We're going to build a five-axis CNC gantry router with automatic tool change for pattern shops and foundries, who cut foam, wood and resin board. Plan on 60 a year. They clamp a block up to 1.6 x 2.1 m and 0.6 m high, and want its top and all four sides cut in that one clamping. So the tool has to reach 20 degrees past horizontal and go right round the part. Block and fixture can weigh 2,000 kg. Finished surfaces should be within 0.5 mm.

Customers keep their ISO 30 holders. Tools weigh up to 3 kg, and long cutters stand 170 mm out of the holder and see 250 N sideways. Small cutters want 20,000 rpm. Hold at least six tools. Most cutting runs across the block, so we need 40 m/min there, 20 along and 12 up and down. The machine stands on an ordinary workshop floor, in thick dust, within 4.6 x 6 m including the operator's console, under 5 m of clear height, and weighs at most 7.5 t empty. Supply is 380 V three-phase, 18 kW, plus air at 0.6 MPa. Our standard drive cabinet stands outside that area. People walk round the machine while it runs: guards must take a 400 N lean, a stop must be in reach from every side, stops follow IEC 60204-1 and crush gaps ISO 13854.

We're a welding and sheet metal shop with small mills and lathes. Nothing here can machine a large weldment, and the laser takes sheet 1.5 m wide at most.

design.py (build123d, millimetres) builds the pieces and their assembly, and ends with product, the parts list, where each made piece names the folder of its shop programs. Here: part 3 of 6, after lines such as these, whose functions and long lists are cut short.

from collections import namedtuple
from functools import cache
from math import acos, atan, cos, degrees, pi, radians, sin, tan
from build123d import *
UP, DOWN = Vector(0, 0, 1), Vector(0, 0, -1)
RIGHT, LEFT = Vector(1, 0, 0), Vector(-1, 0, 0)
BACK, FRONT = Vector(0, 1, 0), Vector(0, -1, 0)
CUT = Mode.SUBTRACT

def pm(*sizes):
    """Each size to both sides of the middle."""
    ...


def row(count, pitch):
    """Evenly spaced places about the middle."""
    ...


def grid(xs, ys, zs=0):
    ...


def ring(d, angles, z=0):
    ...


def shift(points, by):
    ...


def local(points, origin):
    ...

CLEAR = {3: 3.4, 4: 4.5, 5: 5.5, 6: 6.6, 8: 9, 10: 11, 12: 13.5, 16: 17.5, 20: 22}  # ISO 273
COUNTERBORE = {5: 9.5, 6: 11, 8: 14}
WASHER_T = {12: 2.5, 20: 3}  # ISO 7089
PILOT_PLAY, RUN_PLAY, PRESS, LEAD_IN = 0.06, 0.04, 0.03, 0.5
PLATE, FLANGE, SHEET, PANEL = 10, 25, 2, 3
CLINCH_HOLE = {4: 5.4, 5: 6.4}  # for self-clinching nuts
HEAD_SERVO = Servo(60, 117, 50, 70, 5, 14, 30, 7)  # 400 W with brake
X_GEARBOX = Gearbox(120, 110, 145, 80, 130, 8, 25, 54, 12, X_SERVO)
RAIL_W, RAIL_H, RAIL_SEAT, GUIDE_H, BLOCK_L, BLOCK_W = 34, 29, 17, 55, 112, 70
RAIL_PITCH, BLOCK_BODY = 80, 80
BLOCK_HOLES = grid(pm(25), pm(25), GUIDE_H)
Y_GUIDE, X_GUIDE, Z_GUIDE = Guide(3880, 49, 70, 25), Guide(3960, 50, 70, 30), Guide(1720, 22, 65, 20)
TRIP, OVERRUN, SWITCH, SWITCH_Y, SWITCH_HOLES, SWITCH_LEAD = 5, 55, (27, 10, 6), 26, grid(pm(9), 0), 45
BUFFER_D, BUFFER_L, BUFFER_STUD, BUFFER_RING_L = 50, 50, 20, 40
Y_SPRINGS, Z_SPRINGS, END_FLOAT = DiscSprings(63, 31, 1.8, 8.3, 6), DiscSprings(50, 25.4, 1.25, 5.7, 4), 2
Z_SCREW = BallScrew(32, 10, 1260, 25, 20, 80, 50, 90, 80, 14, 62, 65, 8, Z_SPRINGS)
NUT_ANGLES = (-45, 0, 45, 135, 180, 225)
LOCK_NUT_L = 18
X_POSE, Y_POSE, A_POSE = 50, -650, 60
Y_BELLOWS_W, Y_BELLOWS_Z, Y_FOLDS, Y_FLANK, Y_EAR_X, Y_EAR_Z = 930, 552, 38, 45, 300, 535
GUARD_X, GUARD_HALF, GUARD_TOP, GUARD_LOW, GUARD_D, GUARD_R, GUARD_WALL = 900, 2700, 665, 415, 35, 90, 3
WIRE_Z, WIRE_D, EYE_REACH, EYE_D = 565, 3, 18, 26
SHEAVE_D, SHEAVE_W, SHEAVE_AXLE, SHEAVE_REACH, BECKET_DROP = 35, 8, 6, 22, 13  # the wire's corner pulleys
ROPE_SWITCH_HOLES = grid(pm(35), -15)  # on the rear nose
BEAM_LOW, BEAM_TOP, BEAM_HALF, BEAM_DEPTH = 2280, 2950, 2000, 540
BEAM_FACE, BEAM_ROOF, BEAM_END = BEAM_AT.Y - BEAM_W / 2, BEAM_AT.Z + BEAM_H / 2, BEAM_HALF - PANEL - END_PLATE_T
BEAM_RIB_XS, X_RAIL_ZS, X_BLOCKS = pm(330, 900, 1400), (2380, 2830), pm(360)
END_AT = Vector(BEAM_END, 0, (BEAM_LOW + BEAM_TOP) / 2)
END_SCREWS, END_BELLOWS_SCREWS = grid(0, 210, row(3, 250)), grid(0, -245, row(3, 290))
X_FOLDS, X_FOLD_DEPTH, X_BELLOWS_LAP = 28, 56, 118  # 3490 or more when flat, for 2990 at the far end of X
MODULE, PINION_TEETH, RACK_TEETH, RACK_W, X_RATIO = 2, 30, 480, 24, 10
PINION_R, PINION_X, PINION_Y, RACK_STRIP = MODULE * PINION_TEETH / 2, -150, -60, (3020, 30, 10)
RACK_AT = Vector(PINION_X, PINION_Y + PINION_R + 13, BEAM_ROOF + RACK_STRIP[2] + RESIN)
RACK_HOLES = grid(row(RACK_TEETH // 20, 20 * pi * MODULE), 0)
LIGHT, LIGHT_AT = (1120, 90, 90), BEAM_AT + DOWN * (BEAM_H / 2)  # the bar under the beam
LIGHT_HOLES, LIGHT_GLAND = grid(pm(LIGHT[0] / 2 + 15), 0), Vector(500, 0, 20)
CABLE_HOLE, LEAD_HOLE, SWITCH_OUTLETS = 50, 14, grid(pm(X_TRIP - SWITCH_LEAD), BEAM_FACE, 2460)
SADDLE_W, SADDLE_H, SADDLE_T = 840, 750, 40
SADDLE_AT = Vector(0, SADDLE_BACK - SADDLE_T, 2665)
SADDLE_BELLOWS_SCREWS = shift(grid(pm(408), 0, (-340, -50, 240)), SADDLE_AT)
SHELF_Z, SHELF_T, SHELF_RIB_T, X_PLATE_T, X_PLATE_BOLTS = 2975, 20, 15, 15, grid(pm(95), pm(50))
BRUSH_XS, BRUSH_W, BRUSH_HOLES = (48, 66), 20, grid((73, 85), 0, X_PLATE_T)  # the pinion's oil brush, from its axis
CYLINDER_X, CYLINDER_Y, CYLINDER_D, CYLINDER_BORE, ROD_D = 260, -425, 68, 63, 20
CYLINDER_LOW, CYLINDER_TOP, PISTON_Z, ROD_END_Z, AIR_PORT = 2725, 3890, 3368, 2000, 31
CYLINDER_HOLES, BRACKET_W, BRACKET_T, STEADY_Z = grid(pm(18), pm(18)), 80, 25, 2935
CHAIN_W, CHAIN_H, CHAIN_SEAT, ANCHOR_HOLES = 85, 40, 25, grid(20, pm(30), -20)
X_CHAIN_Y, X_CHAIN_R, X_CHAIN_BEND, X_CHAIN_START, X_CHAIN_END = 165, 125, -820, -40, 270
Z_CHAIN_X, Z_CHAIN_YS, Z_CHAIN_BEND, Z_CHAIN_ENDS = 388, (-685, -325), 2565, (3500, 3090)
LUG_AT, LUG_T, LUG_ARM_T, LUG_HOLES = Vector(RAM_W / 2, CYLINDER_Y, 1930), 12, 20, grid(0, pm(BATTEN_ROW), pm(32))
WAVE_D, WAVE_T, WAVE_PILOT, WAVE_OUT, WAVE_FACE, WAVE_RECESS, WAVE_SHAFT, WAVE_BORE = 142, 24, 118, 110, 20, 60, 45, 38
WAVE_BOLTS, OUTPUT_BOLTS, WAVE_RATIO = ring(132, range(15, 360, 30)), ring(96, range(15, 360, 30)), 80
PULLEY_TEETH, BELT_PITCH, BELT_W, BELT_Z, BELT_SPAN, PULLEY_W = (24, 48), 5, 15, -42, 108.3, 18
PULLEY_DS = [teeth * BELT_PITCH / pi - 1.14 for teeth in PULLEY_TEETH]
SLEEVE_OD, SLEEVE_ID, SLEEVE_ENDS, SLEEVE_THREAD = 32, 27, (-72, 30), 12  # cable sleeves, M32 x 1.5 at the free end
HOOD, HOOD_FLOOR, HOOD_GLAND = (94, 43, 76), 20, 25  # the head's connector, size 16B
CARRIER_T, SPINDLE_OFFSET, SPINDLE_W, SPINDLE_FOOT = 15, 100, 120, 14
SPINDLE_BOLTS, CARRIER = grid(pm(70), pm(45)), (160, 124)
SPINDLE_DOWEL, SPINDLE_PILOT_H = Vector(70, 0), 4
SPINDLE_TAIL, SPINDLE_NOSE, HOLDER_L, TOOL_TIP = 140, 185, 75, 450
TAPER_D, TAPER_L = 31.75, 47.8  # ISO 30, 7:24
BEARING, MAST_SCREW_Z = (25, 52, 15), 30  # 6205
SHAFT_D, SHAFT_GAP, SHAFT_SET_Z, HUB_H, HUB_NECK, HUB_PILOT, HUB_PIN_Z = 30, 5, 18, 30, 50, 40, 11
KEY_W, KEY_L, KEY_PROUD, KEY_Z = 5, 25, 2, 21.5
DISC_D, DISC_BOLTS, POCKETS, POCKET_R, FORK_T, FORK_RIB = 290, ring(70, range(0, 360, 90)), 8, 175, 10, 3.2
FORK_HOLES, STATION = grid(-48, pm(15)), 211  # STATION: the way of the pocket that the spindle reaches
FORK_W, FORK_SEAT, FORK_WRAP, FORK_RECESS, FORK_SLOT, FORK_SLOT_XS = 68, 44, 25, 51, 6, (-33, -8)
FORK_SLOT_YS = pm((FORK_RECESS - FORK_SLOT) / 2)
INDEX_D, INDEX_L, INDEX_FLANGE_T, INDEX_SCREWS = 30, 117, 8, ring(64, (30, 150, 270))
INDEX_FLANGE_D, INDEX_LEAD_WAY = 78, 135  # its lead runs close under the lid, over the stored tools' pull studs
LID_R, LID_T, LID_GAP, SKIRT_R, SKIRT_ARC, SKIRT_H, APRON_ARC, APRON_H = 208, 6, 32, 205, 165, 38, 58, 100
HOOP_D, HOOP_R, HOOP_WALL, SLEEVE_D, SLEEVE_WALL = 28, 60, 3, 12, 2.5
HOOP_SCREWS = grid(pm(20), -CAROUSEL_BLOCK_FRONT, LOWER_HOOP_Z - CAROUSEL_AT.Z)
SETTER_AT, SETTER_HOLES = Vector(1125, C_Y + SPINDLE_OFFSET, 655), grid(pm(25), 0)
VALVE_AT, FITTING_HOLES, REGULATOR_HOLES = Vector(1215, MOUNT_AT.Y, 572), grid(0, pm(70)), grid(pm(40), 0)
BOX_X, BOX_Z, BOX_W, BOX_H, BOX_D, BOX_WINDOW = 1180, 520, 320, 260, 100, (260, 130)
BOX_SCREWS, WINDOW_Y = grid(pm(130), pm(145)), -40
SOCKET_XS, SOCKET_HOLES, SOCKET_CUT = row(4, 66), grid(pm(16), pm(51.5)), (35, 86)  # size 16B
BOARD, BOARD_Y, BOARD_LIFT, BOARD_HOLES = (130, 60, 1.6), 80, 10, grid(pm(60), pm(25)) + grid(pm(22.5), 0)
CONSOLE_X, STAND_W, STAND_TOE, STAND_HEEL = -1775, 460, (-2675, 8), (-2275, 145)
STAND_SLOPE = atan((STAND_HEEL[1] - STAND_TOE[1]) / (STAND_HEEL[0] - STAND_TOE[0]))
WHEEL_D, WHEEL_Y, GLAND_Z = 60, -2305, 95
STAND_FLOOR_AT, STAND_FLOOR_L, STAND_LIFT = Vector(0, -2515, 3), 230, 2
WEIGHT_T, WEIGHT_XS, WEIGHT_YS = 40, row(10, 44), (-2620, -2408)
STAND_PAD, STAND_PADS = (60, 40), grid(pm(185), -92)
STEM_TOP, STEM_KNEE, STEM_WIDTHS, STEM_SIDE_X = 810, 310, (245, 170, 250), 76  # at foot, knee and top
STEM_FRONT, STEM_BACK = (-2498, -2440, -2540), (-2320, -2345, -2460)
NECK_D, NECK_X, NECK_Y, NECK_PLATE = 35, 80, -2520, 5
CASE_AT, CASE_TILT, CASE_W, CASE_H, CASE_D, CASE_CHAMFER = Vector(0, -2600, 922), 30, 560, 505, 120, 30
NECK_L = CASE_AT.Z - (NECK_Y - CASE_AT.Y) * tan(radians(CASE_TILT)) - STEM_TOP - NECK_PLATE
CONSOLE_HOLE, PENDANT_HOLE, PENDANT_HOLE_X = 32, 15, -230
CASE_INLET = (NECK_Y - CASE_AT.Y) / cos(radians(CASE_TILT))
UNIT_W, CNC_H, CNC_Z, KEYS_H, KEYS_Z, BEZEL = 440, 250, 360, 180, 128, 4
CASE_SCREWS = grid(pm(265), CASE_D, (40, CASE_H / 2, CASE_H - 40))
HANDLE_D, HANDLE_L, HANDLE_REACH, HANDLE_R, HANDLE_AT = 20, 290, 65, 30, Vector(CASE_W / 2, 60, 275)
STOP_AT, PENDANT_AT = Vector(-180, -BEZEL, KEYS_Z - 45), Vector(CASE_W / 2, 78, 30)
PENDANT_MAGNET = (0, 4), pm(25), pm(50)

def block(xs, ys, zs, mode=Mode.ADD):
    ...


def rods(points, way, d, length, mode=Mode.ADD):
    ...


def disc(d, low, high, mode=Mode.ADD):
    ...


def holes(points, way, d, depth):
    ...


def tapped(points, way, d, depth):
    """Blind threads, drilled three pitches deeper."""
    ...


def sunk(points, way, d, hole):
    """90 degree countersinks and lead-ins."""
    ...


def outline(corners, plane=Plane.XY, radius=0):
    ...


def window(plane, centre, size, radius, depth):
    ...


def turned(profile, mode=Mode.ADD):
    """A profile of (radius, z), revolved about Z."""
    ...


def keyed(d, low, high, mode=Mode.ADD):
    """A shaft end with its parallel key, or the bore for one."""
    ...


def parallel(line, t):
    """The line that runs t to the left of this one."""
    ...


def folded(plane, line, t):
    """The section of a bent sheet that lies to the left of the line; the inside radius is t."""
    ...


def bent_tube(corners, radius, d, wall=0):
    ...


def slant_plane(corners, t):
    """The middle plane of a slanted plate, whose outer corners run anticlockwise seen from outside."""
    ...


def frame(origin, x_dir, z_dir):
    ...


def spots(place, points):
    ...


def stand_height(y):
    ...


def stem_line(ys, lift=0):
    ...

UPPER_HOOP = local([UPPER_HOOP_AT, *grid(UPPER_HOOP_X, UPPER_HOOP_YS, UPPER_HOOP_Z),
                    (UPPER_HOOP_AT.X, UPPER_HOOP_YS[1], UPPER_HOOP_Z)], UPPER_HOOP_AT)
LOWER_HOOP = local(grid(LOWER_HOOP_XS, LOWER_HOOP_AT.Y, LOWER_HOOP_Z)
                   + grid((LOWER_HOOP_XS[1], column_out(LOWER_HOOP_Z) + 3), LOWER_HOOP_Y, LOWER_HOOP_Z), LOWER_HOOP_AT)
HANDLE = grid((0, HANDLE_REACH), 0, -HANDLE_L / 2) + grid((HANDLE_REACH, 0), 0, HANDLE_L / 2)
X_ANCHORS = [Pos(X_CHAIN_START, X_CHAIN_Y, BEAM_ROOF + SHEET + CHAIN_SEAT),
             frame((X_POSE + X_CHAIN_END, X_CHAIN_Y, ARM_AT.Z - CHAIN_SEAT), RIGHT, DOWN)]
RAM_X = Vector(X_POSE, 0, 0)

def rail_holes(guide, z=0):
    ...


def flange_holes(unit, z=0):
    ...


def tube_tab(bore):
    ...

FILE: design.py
def make_carousel_hub():
    bore, pilot = BEARING[0] / 2, HUB_PILOT / 2 - 0.15
    with BuildPart() as hub:
        turned([(bore, LEAD_IN), (bore + LEAD_IN, 0), (16, 0), (16, 3), (HUB_NECK / 2, 3), (HUB_NECK / 2, HUB_H - 11), (44, HUB_H - 11),
                (44, HUB_H), (pilot, HUB_H), (pilot, HUB_H + 7), (pilot - 1, HUB_H + 8), (bore, HUB_H + 8)])
        holes(shift(DISC_BOLTS, UP * HUB_H), DOWN, 6, 11)
        holes([(-HUB_NECK / 2, 0, HUB_PIN_Z)], RIGHT, 6, HUB_NECK)  # its cross pin drives it and holds it down
    return hub.part


POCKET_PLACES = [Rot(0, 0, k * 360 / POCKETS) * Pos(POCKET_R, 0, PLATE) for k in range(POCKETS)]


def make_carousel_disc():
    with BuildPart() as plate:
        disc(DISC_D, 0, PLATE)
        disc(HUB_PILOT, 0, PLATE, CUT)
        holes(DISC_BOLTS, UP, CLEAR[6], PLATE)
        holes([p for pocket in POCKET_PLACES for p in spots(pocket, FORK_HOLES)], DOWN, 5, PLATE)
    return plate.part


def fork_body():
    tip = ring(FORK_SEAT, [90 - FORK_WRAP])[0]
    with BuildPart() as fork:
        with BuildSketch():
            with Locations((-20, 0)):
                RectangleRounded(84, FORK_W, 4)
            Circle(FORK_SEAT / 2, mode=CUT)
            mouth = [(tip.X, tip.Y), (23, 25)]
            Polygon(*[(x, -y) for x, y in mouth], *mouth[::-1], align=None, mode=CUT)
        extrude(amount=FORK_T)
        disc(FORK_RECESS, FORK_RIB, FORK_T, CUT)
        block((0, 25), pm(FORK_RECESS / 2), (FORK_RIB, FORK_T), CUT)
        holes(FORK_HOLES, UP, CLEAR[5], FORK_T)
    return fork.part


def make_tool_fork():
    """Its ribs spring into the groove of an ISO 30 holder (flange 50, groove 44.3), reach past its middle and draw it home."""
    with BuildPart() as fork:
        add(fork_body())
        with BuildSketch():  # slots, which lengthen the prongs
            with Locations(*grid(sum(FORK_SLOT_XS) / 2, FORK_SLOT_YS)):
                SlotCenterToCenter(FORK_SLOT_XS[1] - FORK_SLOT_XS[0], FORK_SLOT)
        extrude(amount=FORK_T, mode=CUT)
    return fork.part


def make_carousel_lid():
    with BuildPart() as lid:
        with BuildSketch():
            Circle(LID_R)
            with Locations((0, LID_R - 45)):
                RectangleRounded(220, 100, 8)  # lies on the upper hoop
            with Locations(Rot(0, 0, STATION) * Pos(POCKET_R + 20, 0)):
                RectangleRounded(230, 2 * LID_R * sin(radians(LID_GAP - 1)), 40, mode=CUT)  # way in for the spindle
        extrude(amount=LID_T)
        holes(INDEX_SCREWS, UP, 6.2, LID_T)
    return lid.part


def make_carousel_skirt():
    with BuildPart() as skirt:
        for arc, height in ((SKIRT_ARC, SKIRT_H), (APRON_ARC, APRON_H)):
            with BuildSketch(Plane.XZ):
                with Locations((SKIRT_R, 0)):
                    Rectangle(SHEET, height, align=(Align.MIN, Align.MAX))
            revolve(axis=Axis.Z, revolution_arc=arc)
    return skirt.part


def make_upper_hoop():
    with BuildPart() as hoop:
        bent_tube(UPPER_HOOP, HOOP_R, HOOP_D, HOOP_WALL)
    return hoop.part


def make_lower_hoop():
    with BuildPart() as hoop:
        bent_tube(LOWER_HOOP, HOOP_R, HOOP_D, HOOP_WALL)
        holes([(p.X, -HOOP_D, 0) for p in HOOP_SCREWS], BACK, SLEEVE_D + 0.1, 2 * HOOP_D)
    return hoop.part


def make_hoop_sleeve():
    """Keeps the screw from crushing the hoop"""
    with BuildPart() as sleeve:
        disc(SLEEVE_D, 0, HOOP_D)
        disc(SLEEVE_D - 2 * SLEEVE_WALL, 0, HOOP_D, CUT)
    return sleeve.part


def make_hoop_tab():
    return tube_tab(HOOP_D + 0.6)


# ================================================================ connector box
def make_connector_box():
    half, lip = BOX_H / 2, BOX_H / 2 + 28
    line = [(lip, SHEET), (half, SHEET), (half, BOX_D), (-half, BOX_D), (-half, SHEET), (-lip, SHEET)]
    with BuildPart() as box:
        extrude(folded(Plane.YZ, line, SHEET), BOX_W / 2, both=True)
        holes(BOX_SCREWS, UP, 7.5, SHEET)
        for x in SOCKET_XS:
            window(Plane.XY.offset(BOX_D), (x, WINDOW_Y), SOCKET_CUT, 2, SHEET)
            holes(shift(SOCKET_HOLES, (x, WINDOW_Y, BOX_D)), DOWN, CLINCH_HOLE[4], SHEET)
    return box.part


def make_connector_box_end():
    with BuildPart() as end:
        block(pm(SHEET / 2), pm(BOX_H / 2), (0.5, BOX_D))
        fillet(end.edges().filter_by(Axis.X), 2 * SHEET)
    return end.part


def make_sensor_board():
    with BuildPart() as board:
        Box(*BOARD, align=(Align.CENTER, Align.CENTER, Align.MIN))
        holes(BOARD_HOLES, UP, 3.2, BOARD[2])
    return board.part


# ================================================================ console
def make_stand_top():
    line = local([(STAND_HEEL[0], 60), STAND_HEEL, STAND_TOE], (STAND_HEEL[0], 0))
    with BuildPart() as top:
        extrude(folded(Plane.YZ, line, PANEL), STAND_W / 2, both=True)
        holes([(0, 0, GLAND_Z)], FRONT, 32.5, PANEL)
        way = (STEM_FRONT[0] + STEM_BACK[0]) / 2 + 25
        out = Vector(0, -sin(STAND_SLOPE), cos(STAND_SLOPE))
        holes([Vector(0, way - STAND_HEEL[0], stand_height(way)) + out], -out, 100, PANEL + 2)  # cable way
    return top.part


def make_stand_side():
    heel, toe = local(parallel([STAND_HEEL, STAND_TOE], PANEL), (STAND_HEEL[0], 0))
    crest = toe.Y + (-8 - toe.X) * tan(STAND_SLOPE)
    with BuildPart() as side:
        corners = [(toe.X, STAND_LIFT), (-130, STAND_LIFT), (-90, 14), (-25, 14), (-PANEL, 60), (-PANEL, crest - 5), (-8, crest), toe]
        extrude(outline(corners, Plane.YZ), PANEL / 2, both=True)
        holes([(-PANEL, WHEEL_Y - STAND_HEEL[0], WHEEL_D / 2)], RIGHT, 8.5, 2 * PANEL)
    return side.part


def make_stand_floor():
    """Ties the sides, and carries the weights and the rubber pads"""
    with BuildPart() as floor:
        block(pm(STAND_W / 2 - PANEL), pm(STAND_FLOOR_L / 2), (0, PLATE))
    return floor.part


def make_stand_weight():
    """The weighted foot of a pedestal, 30 kg in all"""
    floor = STAND_FLOOR_AT.Z + PLATE
    corners = [(y, floor) for y in WEIGHT_YS] + [(y, stand_height(y) - 2 * PANEL) for y in WEIGHT_YS[::-1]]
    with BuildPart() as weight:
        extrude(outline(local(corners, (STAND_FLOOR_AT.Y, floor)), Plane.YZ), WEIGHT_T / 2, both=True)
    return weight.part


STEM_AT = Vector(STEM_FRONT[1], STEM_KNEE)
STEM_FRONT_LINE, STEM_BACK_LINE = local(stem_line(STEM_FRONT, 1.8)[::-1], STEM_AT), local(stem_line(STEM_BACK), STEM_AT)


def stem_panel(line):
    foot, knee, top = (w / 2 for w in STEM_WIDTHS)
    with BuildPart() as panel:
        extrude(folded(Plane.YZ, line, PANEL), top, both=True)
        for end in (line[0], line[2]):  # each leg widens from the knee
            leg = end - line[1]
            wide = top if leg.Y > 0 else foot
            plane = Plane((0, line[1].X, 0), x_dir=RIGHT, z_dir=RIGHT.cross(Vector(0, leg.X, leg.Y)))
            for side in (-1, 1):
                waste = [(knee, -2), (knee, 12), (wide, leg.length), (wide, leg.length + 1), (top + 9, leg.length + 1), (top + 9, -2)]
                extrude(outline([(side * x, y) for x, y in waste], plane), 2 * PANEL, both=True, mode=CUT)
    return panel.part


def make_stem_front():
    return stem_panel(STEM_FRONT_LINE)


def make_stem_back():
    return stem_panel(STEM_BACK_LINE)


def make_stem_side():
    front, back = parallel(STEM_FRONT_LINE, PANEL), parallel(STEM_BACK_LINE, PANEL)
    with BuildPart() as side:
        extrude(outline(front + back, Plane.YZ, 4), PANEL / 2, both=True)
    return side.part


def make_stem_cap():
    with BuildPart() as cap:
        block(pm(STEM_WIDTHS[2] / 2), (STEM_FRONT[2] - NECK_Y - 4, STEM_BACK[2] - NECK_Y + 4), (0, NECK_PLATE))
        fillet(cap.edges().filter_by(Axis.Z), 4)
        holes(grid(pm(NECK_X), 0), UP, 22, NECK_PLATE)
        disc(CONSOLE_HOLE, 0, NECK_PLATE, CUT)
    return cap.part


def make_console_neck():
    with BuildPart() as neck:
        disc(NECK_D, 0, 2 * NECK_L)
        disc(NECK_D - 2 * GUARD_WALL, 0, 2 * NECK_L, CUT)
        split(bisect_by=Plane((0, 0, NECK_L), z_dir=DOWN.rotate(Axis.X, -CASE_TILT)))
    return neck.part


CASE_LINE = [(-CASE_W / 2, CASE_D), (-CASE_W / 2, CASE_CHAMFER), (CASE_CHAMFER - CASE_W / 2, 0),
             (CASE_W / 2 - CASE_CHAMFER, 0), (CASE_W / 2, CASE_CHAMFER), (CASE_W / 2, CASE_D)]


def unit_holes(height, z=0, y=0):
    return grid(pm(UNIT_W / 2 - 8), y, [z + dz for dz in pm(height / 2 - 8)])


def make_console_case():
    lip = CASE_W / 2 - 28
    with BuildPart() as case:
        extrude(folded(Plane.XY.offset(NECK_PLATE), [(-lip, CASE_D), *CASE_LINE, (lip, CASE_D)], SHEET), CASE_H - NECK_PLATE - SHEET)
        for height, z in ((CNC_H, CNC_Z), (KEYS_H, KEYS_Z)):
            window(Plane.XZ, (0, z), (UNIT_W - 30, height - 30), 3, SHEET)
            holes(unit_holes(height, z), BACK, CLINCH_HOLE[4], SHEET)
        holes(CASE_SCREWS, FRONT, CLINCH_HOLE[4], SHEET)
        holes(shift(grid(0, 0, pm(HANDLE_L / 2)), HANDLE_AT), LEFT, 7.5, CASE_W)
    return case.part


def case_end(t, cable_holes):
    with BuildPart() as end:
        extrude(outline(CASE_LINE, radius=2 * SHEET), t)
        for x, d in cable_holes:
            holes([(x, CASE_INLET, 0)], UP, d, t)
    return end.part


def make_console_roof():
    return case_end(SHEET, [])


def make_console_floor():
    return case_end(NECK_PLATE, [(0, CONSOLE_HOLE), (PENDANT_HOLE_X, PENDANT_HOLE)])


def make_console_back():
    with BuildPart() as back:
        block(pm(CASE_W / 2 - 4), (0, SHEET), (3, CASE_H - 3))
        fillet(back.edges().filter_by(Axis.Y), 4)
        holes(shift(CASE_SCREWS, FRONT * CASE_D), BACK, 5.2, SHEET)
        with BuildSketch(Plane.XZ):  # vents
            with Locations(*grid(row(9, 20), (100, CASE_H - 100))):
                SlotOverall(70, 5, rotation=90)
        extrude(amount=-SHEET, mode=CUT)
    return back.part


def make_console_handle():
    with BuildPart() as handle:
        bent_tube(HANDLE, HANDLE_R, HANDLE_D)
        tapped([HANDLE[0], HANDLE[-1]], RIGHT, 6, 12)
    return handle.part


# ================================================================ bought parts, to their catalogue sizes
def hexagon(across, low, high, mode=Mode.ADD):
    with BuildSketch(Plane.XY.offset(low)) as sketch:
        RegularPolygon(across / 2, 6, major_radius=False)
    extrude(sketch.sketch, high - low, mode=mode)


@cache
def make_fastener(name):
    """Screws, nuts, washers and dowels, by their standard's name."""
    standard, size = name.split()
    d, length = (list(map(int, size.lstrip("M").split("x"))) + [0])[:2]
    with BuildPart() as part:
        if standard == "ISO4762":
            disc(d, -length, 0)
            disc({3: 5.5, 4: 7, 5: 8.5, 6: 10, 8: 13, 10: 16, 12: 18}[d], 0, d)
            hexagon({3: 2.5, 4: 3, 5: 4, 6: 5, 8: 6, 10: 8, 12: 10}[d], 0.45 * d, d, CUT)
        elif standard == "ISO7380":
            r, h = {4: 3.8, 5: 4.75, 6: 5.25}[d], 0.55 * d
            turned([(0, -length), (d / 2, -length), (d / 2, 0), (r, 0), (r, 0.15 * h), (0.9 * r, 0.4 * h), (0.45 * r, h), (0, h)])
            hexagon({4: 2.5, 5: 3, 6: 4}[d], 0.4 * h, h, CUT)
        elif standard == "ISO10642":
            turned([(0, -length), (d / 2, -length), (d / 2, -0.62 * d), (1.12 * d, 0), (0, 0)])
            hexagon({3: 2, 5: 3, 6: 4}[d], -0.4 * d, 0, CUT)
        elif standard == "ISO4017":
            disc(d, -length, 0)
            hexagon(1.5 * d, 0, 0.625 * d)
        elif standard == "ISO4026":
            disc(d, -length, 0)
            hexagon(d / 2, -d / 2, 0, CUT)
        elif standard in ("ISO4032", "ISO7040"):
            across, height = {8: (13, 6.8), 16: (24, 14.8), 24: (36, 21.5)}[d]
            hexagon(across, 0, height)
            if standard == "ISO7040":
                turned([(0, height), (0.7 * d, height), (0.6 * d, height + 0.3 * d), (0, height + 0.3 * d)])
            disc(d, 0, 2 * height, CUT)
        elif standard == "CLINCH":
            disc({4: 7.9, 5: 8.7}[d], 0, 2)
            disc(CLINCH_HOLE[d], -0.9, 0)
            disc(d, -1, 2, CUT)
        elif standard == "ISO7089":
            disc({12: 24, 20: 37}[d], 0, WASHER_T[d])
            disc(d + 1, 0, WASHER_T[d], CUT)
        elif standard == "ISO2338":
            disc(d, 0, length)
            chamfer(part.edges().filter_by(GeomType.CIRCLE), d / 10)
    return part.part


def make_levelling_foot():
    with BuildPart() as foot:
        turned([(0, 0), (45, 0), (45, 10), (18, 18), (12, 18), (12, 125), (0, 125)])
        hexagon(30, 18, 30)
    return foot.part


def rail_section(play=0):
    w = RAIL_W / 2 + play
    half = [(w, -play), (w, 11), (w - 4, 15), (w - 4, 18), (w, 22), (w, RAIL_H + play)]
    return outline(half + [(-y, z) for y, z in half[::-1]], Plane.YZ)


def make_rail(guide):
    with BuildPart() as rail:
        extrude(rail_section(), guide.length / 2, both=True)
        holes(rail_holes(guide), UP, CLEAR[8], RAIL_H)
        holes(rail_holes(guide, RAIL_SEAT), UP, COUNTERBORE[8], RAIL_H)
    return rail.part


@cache
def make_runner_block():
    with BuildPart() as runner:
        block(pm(BLOCK_BODY / 2), pm(BLOCK_W / 2), (7.5, GUIDE_H))
        block(pm(BLOCK_L / 2), pm(BLOCK_W / 2 - 1), (8, GUIDE_H - 7))  # end caps and wipers
        extrude(rail_section(0.02), BLOCK_L, both=True, mode=CUT)
        holes(BLOCK_HOLES, DOWN, 8, 13)
    return runner.part


def make_buffer():
    with BuildPart() as buffer:
        disc(BUFFER_D, 0, BUFFER_L)
        fillet(buffer.edges().sort_by(Axis.Z)[-1], 5)
        disc(10, -BUFFER_STUD, 0)
    return buffer.part


def make_buffer_ring():
    """Lies round the Z screw on each support, and meets the nut 18 or more after the switch has tripped"""
    with BuildPart() as buffer:
        disc(BUFFER_D, 0, BUFFER_RING_L)
        chamfer(buffer.edges().sort_by(Axis.Z)[-1], 1)
        disc(Z_SCREW.d + 2, 0, BUFFER_RING_L, CUT)
    return buffer.part


def make_limit_switch():
    with BuildPart() as switch:
        Box(*SWITCH, align=(Align.CENTER, Align.CENTER, Align.MIN))
        holes(SWITCH_HOLES, UP, CLEAR[3], SWITCH[2])
        sunk(shift(SWITCH_HOLES, UP * SWITCH[2]), DOWN, 6.72, CLEAR[3])
    return switch.part


def make_ball_screw(screw, support):
    shoulder, end = (screw.span - support.length) / 2, (screw.span + support.length) / 2 + LOCK_NUT_L + 2
    with BuildPart() as shaft:
        disc(screw.d, END_FLOAT - shoulder, shoulder)
        disc(screw.journal, -end - screw.springs.fitted, end)
        keyed(screw.end, end, screw.span / 2 + screw.tail)
    return shaft.part


def make_disc_springs(pair):
    """Rim to rim, as fitted."""
    bore, rim, half = pair.bore / 2, pair.d / 2, pair.fitted / 2
    lower = [(bore, pair.t), (bore, 0), (bore + 2, 0), (rim, half - pair.t)]
    with BuildPart() as springs:
        turned([(rim - 1, half), *lower, *[(r, pair.fitted - z) for r, z in lower[::-1]]])
    return springs.part


def make_ball_nut(screw):
    with BuildPart() as nut:
        with BuildSketch():
            Circle(screw.flange / 2)
            Rectangle(screw.flange + 2, screw.flats, mode=Mode.INTERSECT)
        extrude(amount=screw.rim)
        disc(screw.nut - PILOT_PLAY, screw.rim - screw.nut_length, 0)
        disc(screw.d + RUN_PLAY, -screw.nut_length, screw.rim, CUT)
        holes(ring(screw.circle, NUT_ANGLES), UP, CLEAR[screw.screw], screw.rim)
    return nut.part


def make_support(support):
    with BuildPart() as housing:
        block(pm(support.length / 2), pm(support.width / 2), (0, support.seat))
        block(pm(support.length / 2), pm(support.width / 2 - 22), (0, support.height))
        holes([(-support.length, 0, support.centre)], RIGHT, support.bore + RUN_PLAY, 2 * support.length)
        holes(support.holes, UP, CLEAR[10], support.height)
    return housing.part


def make_lock_nut(support):
    with BuildPart() as nut:
        disc(support.bore + 10, 0, 4)
        hexagon(support.bore + 11, 4, LOCK_NUT_L)
        disc(support.bore, 0, LOCK_NUT_L, CUT)
    return nut.part


def make_coupling(d, length, screw, drive):
    """Two disc packs and a spacer take both offset and tilt."""
    with BuildPart() as coupling:
        disc(d - 10, -10, 10)
        disc(d, -6, 6)
        for side, bore in ((-1, screw.end), (1, drive.shaft)):
            disc(d, *sorted((10 * side, length / 2 * side)))
            keyed(bore, *sorted((0, length * side)), CUT)
    return coupling.part


def servo_plugs(servo):
    """The mouths of the power and the encoder socket; they face the shaft."""
    return [Vector(0.62 * servo.size, side * 0.1 * servo.size, -0.7 * servo.length) for side in (-1, 1)]

def make_servo(servo):
    with BuildPart() as motor:
        with BuildSketch():
            RectangleRounded(servo.size, servo.size, servo.size / 15)
        extrude(amount=-servo.flange)
        with BuildSketch():
            RegularPolygon(servo.size / 2 - 0.5, 8, major_radius=False, rotation=22.5)
        extrude(amount=-0.85 * servo.length)
        disc(0.8 * servo.size, -servo.length, 0)  # encoder cap
        disc(servo.pilot - PILOT_PLAY, 0, 3)
        block((0, 0.72 * servo.size), pm(0.2 * servo.size), (-0.84 * servo.length, -0.7 * servo.length))  # keyed sockets
        holes(flange_holes(servo), DOWN, CLEAR[servo.screw], servo.flange)
        disc(0.55 * servo.size + 1, -0.65 * servo.length - 0.1, -0.15 * servo.length + 0.1, CUT)
        disc(servo.shaft + RUN_PLAY, -0.8 * servo.length, 3, CUT)
    return motor.part


def make_servo_rotor(servo):
    with BuildPart() as rotor:
        disc(0.55 * servo.size, -0.65 * servo.length, -0.15 * servo.length)
        disc(servo.shaft, -0.78 * servo.length, servo.reach)
        keyed(servo.shaft, 0.4 * servo.reach, servo.reach)
    return rotor.part


def clamp_screw(box):
    """The seat of the screw that draws the input's slit collar shut."""
    return Vector(-0.8 * box.servo.shaft, 5, 15 - box.length)


def make_gearbox(box):
    with BuildPart() as case:
        with BuildSketch():
            RectangleRounded(box.size, box.size, 8)
        extrude(amount=-box.flange)
        with BuildSketch(Plane.XY.offset(-box.length)):  # motor adapter
            RectangleRounded(*[max(box.servo.size, box.body + 1)] * 2, 8)
        extrude(amount=20)
        disc(box.body, -box.length, 0)
        disc(box.pilot - PILOT_PLAY, 0, 4)
        holes(flange_holes(box), DOWN, CLEAR[box.screw], box.flange)
        holes(flange_holes(box.servo, -box.length), UP, box.servo.screw, 16)
        disc(box.servo.pilot, -box.length, 4 - box.length, CUT)
        disc(3 * box.servo.shaft, -box.length, 23 - box.length, CUT)
        disc(2 * box.servo.shaft + RUN_PLAY, -box.length, -20, CUT)
        holes([clamp_screw(box)], BACK, 10, box.size)
        disc(0.7 * box.body + RUN_PLAY, -70.1, -19.9, CUT)
        disc(box.shaft + RUN_PLAY, -20, 4, CUT)
    return case.part


def make_gearbox_output(box, sliding=False):
    with BuildPart() as carrier:
        disc(0.7 * box.body, -55, -20)
        disc(box.shaft - RUN_PLAY * sliding, -20, box.reach)
        if sliding:
            with BuildSketch(Plane.YZ):
                with Locations((0, KEY_Z)):
                    SlotOverall(KEY_L, KEY_W, rotation=90)
            extrude(amount=box.shaft / 2 + KEY_PROUD)
        else:
            keyed(box.shaft, box.reach / 2, box.reach)
    return carrier.part


def make_gearbox_input(box):
    with BuildPart() as sun:
        disc(0.7 * box.body, -70, -55.1)
        disc(2 * box.servo.shaft, 8 - box.length, -70)
        disc(2.8 * box.servo.shaft, 8 - box.length, 22 - box.length)
        keyed(box.servo.shaft, -box.length, box.servo.reach + 1 - box.length, CUT)
        block((-box.size, 0), pm(0.5), (-box.length, box.servo.reach - box.length), CUT)
        holes([clamp_screw(box)], BACK, 9.5, box.size)
        holes([clamp_screw(box)], FRONT, CLEAR[5], 5)
        holes([clamp_screw(box)], FRONT, 5, box.size)
    return sun.part


def make_rack():
    pitch, flank, line = pi * MODULE, tan(radians(20)), PINION_Y + PINION_R - RACK_AT.Y
    gap = [(pitch / 4 + 0.04 - y * flank, line + y) for y in (-MODULE, 1.25 * MODULE)]
    gap = [(-x, y) for x, y in gap] + gap[::-1]
    end, tip = RACK_TEETH * pitch / 2, line - MODULE
    teeth = [(at + x, y) for at in row(RACK_TEETH - 1, pitch) for x, y in gap]
    with BuildPart() as rack:
        extrude(outline([(-end, tip), *teeth, (end, tip), (end, tip + RACK_W), (-end, tip + RACK_W)]), RACK_W)
        holes(RACK_HOLES, UP, 7, RACK_W)
        holes(shift(RACK_HOLES, UP * 18), UP, COUNTERBORE[6], RACK_W)
    return rack.part


def make_pinion():
    base = PINION_R * cos(radians(20))
    radii = (PINION_R - 1.25 * MODULE, PINION_R, PINION_R + MODULE)

    def flank(tooth, side):
        rolls = [acos(min(base / r, 1)) for r in radii]
        halves = [pi / 2 / PINION_TEETH - 0.002 + tan(rolls[1]) - rolls[1] - tan(a) + a for a in rolls]
        return [ring(2 * r, [90 + tooth * 360 / PINION_TEETH + side * degrees(h)])[0] for r, h in zip(radii, halves)]

    with BuildPart() as pinion:
        with BuildSketch():
            with BuildLine():
                for k in range(PINION_TEETH):
                    ThreePointArc(*flank(k, -1))
                    Line(flank(k, -1)[2], flank(k, 1)[2])
                    ThreePointArc(*flank(k, 1))
                    Line(flank(k, 1)[0], flank(k + 1, -1)[0])
            make_face()
        extrude(amount=RACK_W)
        keyed(X_GEARBOX.shaft - PRESS, 0, RACK_W, CUT)
    return pinion.part


def make_brush_holder():
    with BuildPart() as holder:
        block(BRUSH_XS, pm(BRUSH_W / 2), (X_PLATE_T, X_GEARBOX.reach))
        block((BRUSH_XS[0], BRUSH_HOLES[1].X + 6), pm(BRUSH_W / 2), (X_PLATE_T, X_PLATE_T + 4))
        holes(BRUSH_HOLES, UP, CLEAR[4], 4)
    return holder.part


def make_brush_felt():
    with BuildPart() as felt:
        block((PINION_R + MODULE, BRUSH_XS[0]), pm(BRUSH_W / 2 - 2), (X_GEARBOX.reach - RACK_W, X_GEARBOX.reach))
    return felt.part


def make_wave_housing():
    with BuildPart() as housing:
        disc(WAVE_D, -WAVE_T, 0)
        disc(90, -32, 0)
        disc(WAVE_PILOT - PILOT_PLAY, 0, 4)
        disc(WAVE_OUT + RUN_PLAY, -20, 4, CUT)
        disc(WAVE_OUT + 6 + RUN_PLAY, -16.02, -3.98, CUT)  # crossed-roller race
        disc(WAVE_SHAFT + RUN_PLAY, -32, 0, CUT)
        holes(WAVE_BOLTS, DOWN, CLEAR[5], WAVE_T)
    return housing.part


def make_wave_output():
    with BuildPart() as output:
        disc(WAVE_OUT, -19.5, WAVE_FACE)
        disc(WAVE_OUT + 6, -16, -4)
        disc(80.2, -20, -4.9, CUT)
        disc(WAVE_SHAFT + RUN_PLAY, -20, 14, CUT)
        disc(WAVE_BORE, 0, WAVE_FACE, CUT)
        disc(WAVE_RECESS, WAVE_FACE - 4, WAVE_FACE, CUT)
        holes(shift(OUTPUT_BOLTS, UP * WAVE_FACE), DOWN, 5, 10)
    return output.part


def make_wave_generator():
    with BuildPart() as generator:
        disc(WAVE_SHAFT, -52, 13)
        keyed(WAVE_SHAFT, -52, BELT_Z + PULLEY_W / 2)
        disc(80, -19.9, -5)
        disc(WAVE_BORE - 2, -52, 13, CUT)
    return generator.part


def make_pulley(size):
    d = PULLEY_DS[size]
    with BuildPart() as pulley:
        with BuildSketch():
            Circle(d / 2)
            with PolarLocations(d / 2 - 0.6, PULLEY_TEETH[size]):
                Circle(1.55, mode=CUT)
        extrude(amount=PULLEY_W / 2, both=True)
        if size:
            keyed(WAVE_SHAFT, -PULLEY_W, PULLEY_W, CUT)
        else:
            rods(grid(0, 0, (-PULLEY_W / 2, PULLEY_W / 2 - 1)), UP, d + 6, 1)  # flanges
            keyed(HEAD_SERVO.shaft, -PULLEY_W, PULLEY_W, CUT)
        holes([(0, 0, 0)], LEFT, 4, d)
    return pulley.part


def make_belt():
    small, large = (d / 2 for d in PULLEY_DS)
    lean = 90 - degrees(acos((large - small) / BELT_SPAN))
    with BuildPart() as belt:
        with BuildSketch():
            for grow, mode in ((1.8, Mode.ADD), (0, CUT)):
                low = ring(2 * (large + grow), (180 - lean, 270, lean))
                high = shift(ring(2 * (small + grow), (lean, 90, 180 - lean)), BACK * BELT_SPAN)
                with BuildLine():
                    ThreePointArc(*low)
                    Line(low[2], high[0])
                    ThreePointArc(*high)
                    Line(high[2], low[0])
                make_face(mode=mode)
        extrude(amount=BELT_W / 2, both=True)
    return belt.part


def make_spindle():
    foot = -SPINDLE_W / 2
    with BuildPart() as body:
        with BuildSketch(Plane.XY.offset(-105)):
            RectangleRounded(SPINDLE_W, SPINDLE_W, 35)
        extrude(amount=175)
        turned([(0, 5 - SPINDLE_NOSE), (36, 5 - SPINDLE_NOSE), (40, -135), (56, -105), (59.5, 70), (59.5, SPINDLE_TAIL - 6),
                (54, SPINDLE_TAIL), (0, SPINDLE_TAIL)])
        block(pm(CARRIER[0] / 2), (foot, foot + SPINDLE_FOOT), pm(CARRIER[1] / 2 - 4))
        holes([(p.X, foot, p.Y) for p in SPINDLE_BOLTS], BACK, CLEAR[8], SPINDLE_FOOT)
        rods([(0, foot, 0)], FRONT, WAVE_BORE - RUN_PLAY, SPINDLE_PILOT_H)
        with BuildSketch(Plane.XZ.offset(-foot)):  # the dowel's slot
            with Locations(SPINDLE_DOWEL):
                SlotOverall(10, 6 + RUN_PLAY)
        extrude(amount=-SPINDLE_FOOT, mode=CUT)
        holes([(0, foot - SPINDLE_PILOT_H, 0)], BACK, 30, SPINDLE_PILOT_H + 6)  # its potted leads and hoses come out here
        holes(ring(76, range(0, 360, 30), SPINDLE_TAIL), DOWN, 11, 6)  # fan grille
        disc(50 + RUN_PLAY, -SPINDLE_NOSE, 80, CUT)
        disc(67, -100.1, 50.1, CUT)
    return body.part


def taper(mode=Mode.ADD):
    """ISO 30 shank with its pull stud."""
    top = TAPER_D / 2 - TAPER_L * 7 / 48
    turned([(0, 0), (TAPER_D / 2, 0), (top, TAPER_L), (6.5, TAPER_L), (6.5, TAPER_L + 24), (0, TAPER_L + 24)], mode)


def make_spindle_rotor():
    with BuildPart() as rotor:
        disc(50, 0, SPINDLE_NOSE + 78)
        disc(66, SPINDLE_NOSE - 100, SPINDLE_NOSE + 50)
        taper(CUT)
    return rotor.part


def make_tool_holder():
    with BuildPart() as holder:
        taper()
        turned([(0, 0), (15.8, 0), (15.8, -3), (25, -3), (25, -8), (22.15, -9.5), (22.15, -13), (25, -14.5), (25, -19), (19, -19),
                (19, 23 - HOLDER_L), (25, 23 - HOLDER_L), (25, 5 - HOLDER_L), (20, -HOLDER_L), (0, -HOLDER_L)])  # ER32 nut
        disc(20, -HOLDER_L, 45 - HOLDER_L, CUT)
    return holder.part


def make_cutter():
    reach = TOOL_TIP - SPINDLE_NOSE - HOLDER_L
    with BuildPart() as cutter:
        disc(25, 0, reach - 20)
        fillet(cutter.edges().sort_by(Axis.Z)[0], 5)
        with BuildSketch():  # flutes, which leave four sharp edges
            with PolarLocations(12, 4):
                Circle(4.5)
        extrude(amount=reach - 30, mode=CUT)
        disc(20, reach - 20, reach + 45)
    return cutter.part


def make_cylinder_barrel():
    length = CYLINDER_TOP - CYLINDER_LOW
    with BuildPart() as barrel:
        disc(CYLINDER_D, 0, length - 25)
        disc(32 - PILOT_PLAY, -8, 0)
        disc(CYLINDER_BORE, 25, length, CUT)
        disc(ROD_D + RUN_PLAY, -8, 25, CUT)
        holes(CYLINDER_HOLES, UP, 8, 18)
        holes([(0, 0, AIR_PORT)], BACK, 10, CYLINDER_D)  # air port
    return barrel.part


def make_cylinder_cap():
    with BuildPart() as cap:
        disc(CYLINDER_D + 10, -25, 0)
        chamfer(cap.edges().sort_by(Axis.Z)[-1], 3)
        disc(CYLINDER_BORE, -30, -25)
        disc(10, -30, 0, CUT)  # breather
    return cap.part


def make_piston_rod():
    with BuildPart() as rod:
        disc(16, -20, 0)
        disc(ROD_D, 0, PISTON_Z - ROD_END_Z)
        disc(CYLINDER_BORE - RUN_PLAY, PISTON_Z - ROD_END_Z, PISTON_Z - ROD_END_Z + 35)
    return rod.part


JOINT_H = ROD_END_Z - LUG_AT.Z - LUG_ARM_T / 2


def make_floating_joint():
    with BuildPart() as joint:
        turned([(0, -44), (8, -44), (8, 0), (11, 0), (11, 22), (20, 26), (20, JOINT_H - 8), (13, JOINT_H), (0, JOINT_H)])
        hexagon(24, 0, 10)
        disc(16, JOINT_H - 24, JOINT_H, CUT)
    return joint.part


def steps(a, b, count):
    return [Vector(a) + (Vector(b) - Vector(a)) * (k / count) for k in range(count)]


def make_chain(pins):
    """A drag chain through these pins, in the XY plane: inner and outer side links, and two cross bars a link."""
    links = [Pos((a + b) / 2) * Rot(0, 0, -(b - a).get_signed_angle(RIGHT, UP)) for a, b in zip(pins, pins[1:])]
    lengths = [(b - a).length for a, b in zip(pins, pins[1:])]
    with BuildPart() as chain:
        for first, outside in ((0, CHAIN_W / 2), (1, CHAIN_W / 2 - 3)):
            for level in (outside - 5, -outside):
                with BuildSketch(Plane.XY.offset(level)):
                    for link, length in zip(links[first::2], lengths[first::2]):
                        with Locations(link):
                            SlotCenterToCenter(length, CHAIN_H - first)
                extrude(amount=5)
        with BuildSketch():
            with Locations(*[link * Pos(0, y) for link in links for y in pm(CHAIN_H / 2 - 2.5)]):
                Rectangle(32, 3)
        extrude(amount=CHAIN_W / 2 - 4, both=True)
        for side in (-1, 1):
            holes(shift(pins, UP * (side * CHAIN_W / 2)), DOWN * side, 14, 1.5)
    return chain.part


def make_x_chain():
    start, end = (Vector(a.position.X - X_CHAIN_BEND - CHAIN_H / 2, a.position.Z - X_ANCHORS[0].position.Z - X_CHAIN_R) for a in X_ANCHORS)
    return make_chain(steps(start, (0, -X_CHAIN_R), 14) + ring(2 * X_CHAIN_R, [270 - k * 180 / 7 for k in range(7)])
                      + steps((0, X_CHAIN_R), end, 20) + [end])


def make_z_chain():
    r = (Z_CHAIN_YS[1] - Z_CHAIN_YS[0]) / 2
    start, end = (Vector(x, z - Z_CHAIN_BEND - CHAIN_H / 2) for x, z in zip(pm(r), Z_CHAIN_ENDS))
    return make_chain(steps(start, (-r, 0), 17) + ring(2 * r, [180 + k * 180 / 11 for k in range(11)]) + steps((r, 0), end, 9) + [end])


def make_chain_anchor(pivoting=False):
    with BuildPart() as anchor:
        block(pm(40), pm(CHAIN_W / 2 + 3), (-CHAIN_SEAT, 12))
        block(pm(40), pm(CHAIN_W / 2), (-CHAIN_H / 2, 12), CUT)
        if pivoting:  # its floor stops short of the pin, so that the chain can slope down to an end that lies below its loop
            block((-40, 5 - CHAIN_H / 2), pm(CHAIN_W / 2), (-CHAIN_SEAT, 0), CUT)
        for y in row(7, 10):  # comb, to which the cables are tied
            block((30, 40), (y - 2, y + 2), (-CHAIN_SEAT, 0), CUT)
        holes(ANCHOR_HOLES, DOWN, CLEAR[5], 5)
        sunk(ANCHOR_HOLES, DOWN, 11.2, CLEAR[5])
    return anchor.part


X_BELLOWS_AT = Vector(0, -BEAM_DEPTH / 2, END_AT.Z)


def make_x_bellows(side):
    """Pleats from the beam's end plate, at x = 0, to the saddle."""
    length, half = BEAM_END - SADDLE_W / 2 - side * X_POSE, (BEAM_TOP - BEAM_LOW) / 2
    face, creases = SADDLE_AT.Y - X_BELLOWS_AT.Y, [-side * (8 + (length - 11) * k / (2 * X_FOLDS)) for k in range(2 * X_FOLDS + 1)]
    rail = Vector(0, BEAM_FACE - X_GUIDE.thickness, X_RAIL_ZS[1] + RAIL_W / 2) - X_BELLOWS_AT
    with BuildPart() as bellows:
        for k, x in enumerate(creases):
            y, top = 1 + X_FOLD_DEPTH * (k % 2), half - 1 - X_FOLD_DEPTH * (k % 2)
            with BuildSketch(Plane.YZ.offset(x)):
                Polygon((y, 3 - half), (y + 2, 3 - half), (y + 2, top - 2), (X_BELLOWS_LAP, top - 2), (X_BELLOWS_LAP, top), (y, top), align=None)
        loft(ruled=True)
        for x in creases[3:-1:4]:  # stiffeners, whose tongues slide on the upper rail
            block((x - 0.5, x + 0.5), (X_FOLD_DEPTH + 1.5, rail.Y - 5), (rail.Z, half - X_FOLD_DEPTH - 1.5))
        for xs, front in (((0, -side * 8), 0), ((-side * (length - 3), -side * length), face - SHEET)):  # end frames
            block(xs, (front, X_FOLD_DEPTH + 3), (2 - half, half))
            block(xs, (front, X_BELLOWS_LAP + 1), (half - X_FOLD_DEPTH - 3, half))
        block((-side * length, -side * (length + 22)), (face - SHEET, face), (12 - half, half))
        holes(local(END_BELLOWS_SCREWS, (0, X_BELLOWS_AT.Y, 0)), LEFT * side, 6, 8)
        holes(local([p for p in SADDLE_BELLOWS_SCREWS if p.X * side > 0], X_BELLOWS_AT + RIGHT * (side * BEAM_END) - RAM_X), FRONT, 7, SHEET)
    return bellows.part


def make_y_bellows(length):
    """Pleats from the bed's end plate, at y = 0, to the table."""
    step = (length - 2 * SHEET) / (2 * Y_FOLDS)
    depth = (Y_FLANK ** 2 - step ** 2) ** 0.5
    pleats = [(SHEET + k * step, 1 + depth * (k % 2)) for k in range(2 * Y_FOLDS + 1)]
    with BuildPart() as bellows:
        extrude(outline(pleats + [(y, z + 2) for y, z in pleats[::-1]], Plane.YZ), Y_BELLOWS_W / 2, both=True)
        for ys in ((0, SHEET), (length - SHEET, length)):  # end frames with their ears
            block(pm(Y_BELLOWS_W / 2), ys, (0, Y_FLANK))
            for x in pm(Y_EAR_X):
                block((x - 20, x + 20), ys, (Y_EAR_Z - Y_BELLOWS_Z - 10, 0))
        holes(grid(pm(Y_EAR_X), 0, Y_EAR_Z - Y_BELLOWS_Z), BACK, 7, length)
    return bellows.part


def make_eye_bolt(length):
    with BuildPart() as bolt:
        disc(6, -length, 0)
        disc(11, 0, 7)
        rods([(-2.5, 0, EYE_REACH)], RIGHT, EYE_D, 5)
        holes([(-3, 0, EYE_REACH)], RIGHT, 16, 6)
    return bolt.part


def make_corner_pulley():
    """A fork on a stud. Its axle runs on below as a becket for a wire's end."""
    cheek, gap, tip = 3, SHEAVE_W / 2 + 0.5, SHEAVE_REACH + 8
    with BuildPart() as fork:
        block(pm(8), pm(gap + cheek), (0, tip))
        fillet(fork.edges().filter_by(Axis.Y).group_by(Axis.Z)[-1], 7)
        block(pm(8), pm(gap), (cheek, tip), CUT)
        rods([(0, -gap, SHEAVE_REACH)], BACK, SHEAVE_AXLE, gap + BECKET_DROP + WIRE_D)
        rods(grid(0, (-gap - 2 * cheek, BECKET_DROP + WIRE_D), SHEAVE_REACH), BACK, 12, cheek)
        disc(6, -GUARD_D, 0)
    return fork.part


def make_corner_sheave():
    with BuildPart() as sheave:
        disc(SHEAVE_D, *pm(SHEAVE_W / 2))
        root, rim = SHEAVE_D / 2 - WIRE_D, SHEAVE_D / 2
        turned([(root, -WIRE_D / 2), (rim, -WIRE_D), (rim, WIRE_D), (root, WIRE_D / 2)], CUT)
        disc(SHEAVE_AXLE + RUN_PLAY, *pm(SHEAVE_W / 2), CUT)
    return sheave.part


def make_rope_switch():
    with BuildPart() as switch:
        block(pm(45), pm(22), (0, 6))
        block(pm(26), pm(22), (0, 55))
        rods([(-60, 0, 35)], RIGHT, 14, 120)
        holes(ROPE_SWITCH_HOLES, UP, CLEAR[5], 6)
    return switch.part


def make_bearing_ring(outer):
    bore, outside, width = BEARING
    with BuildPart() as race:
        disc(outside if outer else 33.6, 0, width)
        disc(33.7 if outer else bore, 0, width, CUT)
    return race.part


def make_tool_setter():
    with BuildPart() as setter:
        block(pm(32), pm(18), (0, 6))
        turned([(0, 6), (17, 6), (17, 45), (9, 48), (9, 56), (13, 56), (13, 63), (0, 63)])
        holes(SETTER_HOLES, UP, CLEAR[4], 6)
    return setter.part


def fitting_foot(width):
    block(pm(width / 2), pm(85), (0, 4))
    holes(FITTING_HOLES, UP, 7, 4)


def make_valve_block():
    with BuildPart() as valves:
        fitting_foot(62)
        for y in row(3, 40):
            block(pm(28), (y - 18, y + 18), (4, 22))
    return valves.part


def make_air_regulator():
    with BuildPart() as regulator:
        block(pm(50), (-12, 55), (0, 4))
        holes(REGULATOR_HOLES, UP, 7, 4)
        block(pm(28), (5, 55), (4, 66))
        rods([(0, -85, 42)], BACK, 44, 90)  # filter bowl
        rods([(0, 55, 42)], BACK, 36, 45)  # knob
    return regulator.part


def make_oil_pump():
    with BuildPart() as pump:
        fitting_foot(100)
        block(pm(55), (-85, 45), (16, 105))  # tank
        fillet(pump.edges().filter_by(Axis.Y).group_by(Axis.Z)[-1], 15)
        block(pm(60), (45, 60), (4, 112))
        rods([(33, 60, 60)], BACK, 50, 30)  # motor
        holes(FITTING_HOLES[:1], UP, 7, 4)
        block(pm(12), (-85, -58), (16, 105), CUT)
    return pump.part


def make_manifold(unit):
    with BuildPart() as manifold:
        block(pm(unit.half + 20), pm(10), (0, 4))
        block(pm(unit.half), pm(10), (0, 24))
        rods(unit.outlets, DOWN, 10, 18)  # metering valves
        holes(unit.holes, UP, CLEAR[6], 4)
    return manifold.part


def make_grease_nipple():
    with BuildPart() as nipple:
        disc(8, 0, 16)
        hexagon(13, -14, 0)
        rods([(0, 0, -8)], RIGHT, 6.5, 20)  # DIN 71412 head
    return nipple.part


def make_grommet(hole, wall):
    r = hole / 2
    with BuildPart() as grommet:
        turned([(r - 3, 2), (r + 3, 2), (r + 3, 0), (r, 0), (r, -wall), (r + 1, -wall), (r, -wall - 2), (r - 3, -wall - 2)])
    return grommet.part


def make_tube_plug():
    with BuildPart() as plug:
        disc(HOOP_D, 0, 5)
        fillet(plug.edges().sort_by(Axis.Z)[-1], 4)
        disc(HOOP_D - 2 * HOOP_WALL + 0.6, -14, 0)
    return plug.part


def make_socket():
    with BuildPart() as socket:
        block(pm(21.5), pm(56.5), (0, 4))
        block(pm(SOCKET_CUT[0] / 2 - 1), pm(SOCKET_CUT[1] / 2 - 1), (-20, 28))
        block(pm(13), pm(38), (10, 28), CUT)
        holes(SOCKET_HOLES, UP, CLEAR[4], 4)
    return socket.part


def connector_hood():
    with BuildSketch() as sketch:
        RectangleRounded(*HOOD[:2], 5)
    extrude(sketch.sketch, HOOD[2])


def make_head_socket():
    """Screwed onto the C sleeve, so that it turns with the head; a hand reaches it through the ram's hatch"""
    with BuildPart() as socket:
        connector_hood()
        disc(SLEEVE_OD, 0, SLEEVE_THREAD, CUT)
        disc(SLEEVE_ID, 0, HOOD_FLOOR, CUT)
        block(pm(38), pm(13), (HOOD[2] - 18, HOOD[2]), CUT)
    return socket.part


def make_head_plug():
    with BuildPart() as plug:
        connector_hood()
        block(pm(38), pm(13), (-18, 0))
        hexagon(36, HOOD[2], HOOD[2] + HOOD_GLAND)  # the gland clamps the lines
    return plug.part


def make_work_light():
    length, width, height = LIGHT
    with BuildPart() as light:
        block(pm(length / 2), pm(width / 2), (-height, 0))
        fillet(light.edges().filter_by(Axis.X).group_by(Axis.Z)[0], 25)
        block(pm(length / 2 + 2), pm(width / 2 + 2), (-height / 2 - 3, -height / 2 + 3))  # the diffuser's seam
        block(pm(length / 2 + 28), pm(20), (-4, 0))
        rods([LIGHT_GLAND], DOWN, LEAD_HOLE - 1, LIGHT_GLAND.Z)
        holes(LIGHT_HOLES, DOWN, 7, 4)
    return light.part


def make_index_sensor():
    """Reads the disc's angle off the magnet on its shaft."""
    with BuildPart() as sensor:
        disc(INDEX_D, -INDEX_L, 0)
        disc(INDEX_FLANGE_D, -INDEX_FLANGE_T, 0)
        holes(INDEX_SCREWS, DOWN, 5, INDEX_FLANGE_T)
    return sensor.part


def make_index_magnet():
    with BuildPart() as magnet:
        disc(15, 0, 3)
    return magnet.part


def make_earth_stud():
    with BuildPart() as stud:
        disc(6, -8, 20)
        for low, high in ((0, 5), (7, 12)):
            hexagon(10, low, high)
        disc(12, 5, 7)  # toothed washer and ring terminal
    return stud.part


def make_board_spacer():
    with BuildPart() as spacer:
        disc(6, 0, BOARD_LIFT)
        disc(3.2, 0, BOARD_LIFT, CUT)
    return spacer.part


def make_conduit_gland():
    with BuildPart() as gland:
        hexagon(42, 0, 10)
        disc(40, 10, 30)
        disc(32, -13, 0)
        disc(22, -13, 30, CUT)
    return gland.part


def make_gland_nut():
    with BuildPart() as nut:
        hexagon(40, 0, 6)
        disc(32, 0, 6, CUT)
    return nut.part


def make_stand_wheel():
    with BuildPart() as wheel:
        disc(WHEEL_D, 4, 28)
        fillet(wheel.edges().filter_by(GeomType.CIRCLE), 5)
        disc(16, 0, 4)
        disc(8, -14, 0)
    return wheel.part


def make_stand_pad():
    with BuildPart() as pad:
        Box(*STAND_PAD, STAND_FLOOR_AT.Z, align=(Align.CENTER, Align.CENTER, Align.MAX))
    return pad.part


def console_unit(height, depth):
    block(pm(UNIT_W / 2), (-BEZEL, 0), pm(height / 2))
    block(pm(UNIT_W / 2 - 17), (0, depth), pm(height / 2 - 17))
    holes(unit_holes(height), FRONT, 4.8, BEZEL)


def keys(centre, columns, rows, pitch):
    with Locations(*shift(grid(row(columns, pitch), -BEZEL - 1, row(rows, pitch)), centre)):
        Box(pitch - 5, 3, pitch - 5)


SCREEN_AT, SCREEN, SCREEN_ROOM = Vector(-68, -1, 15), (232, 177), 1.5


def make_cnc_unit():
    with BuildPart() as unit:
        console_unit(CNC_H, 70)
        with Locations(SCREEN_AT):
            Box(SCREEN[0] + 2 * SCREEN_ROOM, BEZEL, SCREEN[1] + 2 * SCREEN_ROOM, align=(Align.CENTER, Align.MAX, Align.CENTER), mode=CUT)
        keys((SCREEN_AT.X, 0, -100), 10, 1, 24)
    return unit.part


def make_cnc_screen():
    with BuildPart() as screen:
        with Locations(SCREEN_AT):
            Box(SCREEN[0], 2, SCREEN[1], align=(Align.CENTER, Align.MAX, Align.CENTER))
    return screen.part


def make_cnc_keypad():
    with BuildPart() as keypad:
        block((72, 204), (-BEZEL - 0.5, -BEZEL), (-105, 85))
        keys((138, -1, -10), 6, 9, 21)
    return keypad.part


def make_operator_panel():
    with BuildPart() as panel:
        console_unit(KEYS_H, 45)
        for centre, columns, rows in (((-75, 0, 45), 5, 2), ((40, 0, 45), 4, 2), ((-75, 0, -35), 5, 3), ((40, 0, -35), 4, 3)):
            keys(centre, columns, rows, 22)
        rods(grid((125, 180), -BEZEL, 45), FRONT, 34, 18)  # override knobs
        rods(grid((125, 180), -BEZEL, (-10, -55)) + grid(STOP_AT.X, -BEZEL, (15, 55)), FRONT, 26, 9)  # push buttons
        holes([STOP_AT - UP * KEYS_Z], BACK, 22, 60)
    return panel.part


def make_stop_button():
    with BuildPart() as button:
        turned([(0, -60), (10, -60), (10, -25), (11, -25), (11, 1), (15, 1), (15, 18), (21, 20), (21, 28), (14, 34), (0, 35)])
    return button.part


def make_stop_collar():
    with BuildPart() as collar:
        disc(60, 0, 1)
        disc(22.3, 0, 1, CUT)
    return collar.part


def make_pendant():
    with BuildPart() as pendant:
        block((2, 42), pm(37), pm(80))
        fillet(pendant.edges().filter_by(Axis.X), 14)
        rods([(42, 0, -35)], RIGHT, 60, 20)  # handwheel
        rods(grid(42, pm(18), 42), RIGHT, 20, 14)  # axis and step selectors
        block(*PENDANT_MAGNET, CUT)
    return pendant.part


def make_pendant_magnet():
    with BuildPart() as magnet:
        block(*PENDANT_MAGNET)
    return magnet.part


# ================================================================ places
def on(frames, places):
    """Each place, or point, in each frame."""
    frames, places = (v if isinstance(v, list) else [v] for v in (frames, places))
    return [f * (p if isinstance(p, Location) else Pos(p)) for f in frames for p in places]


def facing(points, way):
    return [Plane(p, z_dir=way).location for p in points]


def lifted(points, z):
    return shift(points, UP * z)


def flipped(place, across):
    """A flat piece at its place, and turned over on the other side."""
    plane = Plane(place)
    origin, x_dir, z_dir = (v - across * (2 * v.dot(across)) for v in (plane.origin, plane.x_dir, plane.z_dir))
    return [place, frame(origin, x_dir, -z_dir)]


def slanted(corners, t=PLATE):
    return slant_plane(corners, t).location


def flange_screws(place, unit):
    return on(place, facing(flange_holes(unit, -unit.flange), DOWN))


def rail_screws(places, guide):
    return on(places, rail_holes(guide, RAIL_SEAT))


def under_flanges(points):
    return facing([p + DOWN * (FLANGE / 2) for cap in COLUMN_CAPS for p in spots(cap, points)], DOWN)


def far_seat(place, screw, support):
    return place * OVER * Pos(0, 0, (screw.span + support.length) / 2)


def lock_nuts(place, screw, support):
    return [far_seat(place * OVER, screw, support), far_seat(place, screw, support) * Pos(0, 0, screw.springs.fitted)]


BOTH, OVER, ALONG_Y = [Location(), Rot(0, 0, 180)], Rot(180, 0, 0), Rot(0, 0, 90)
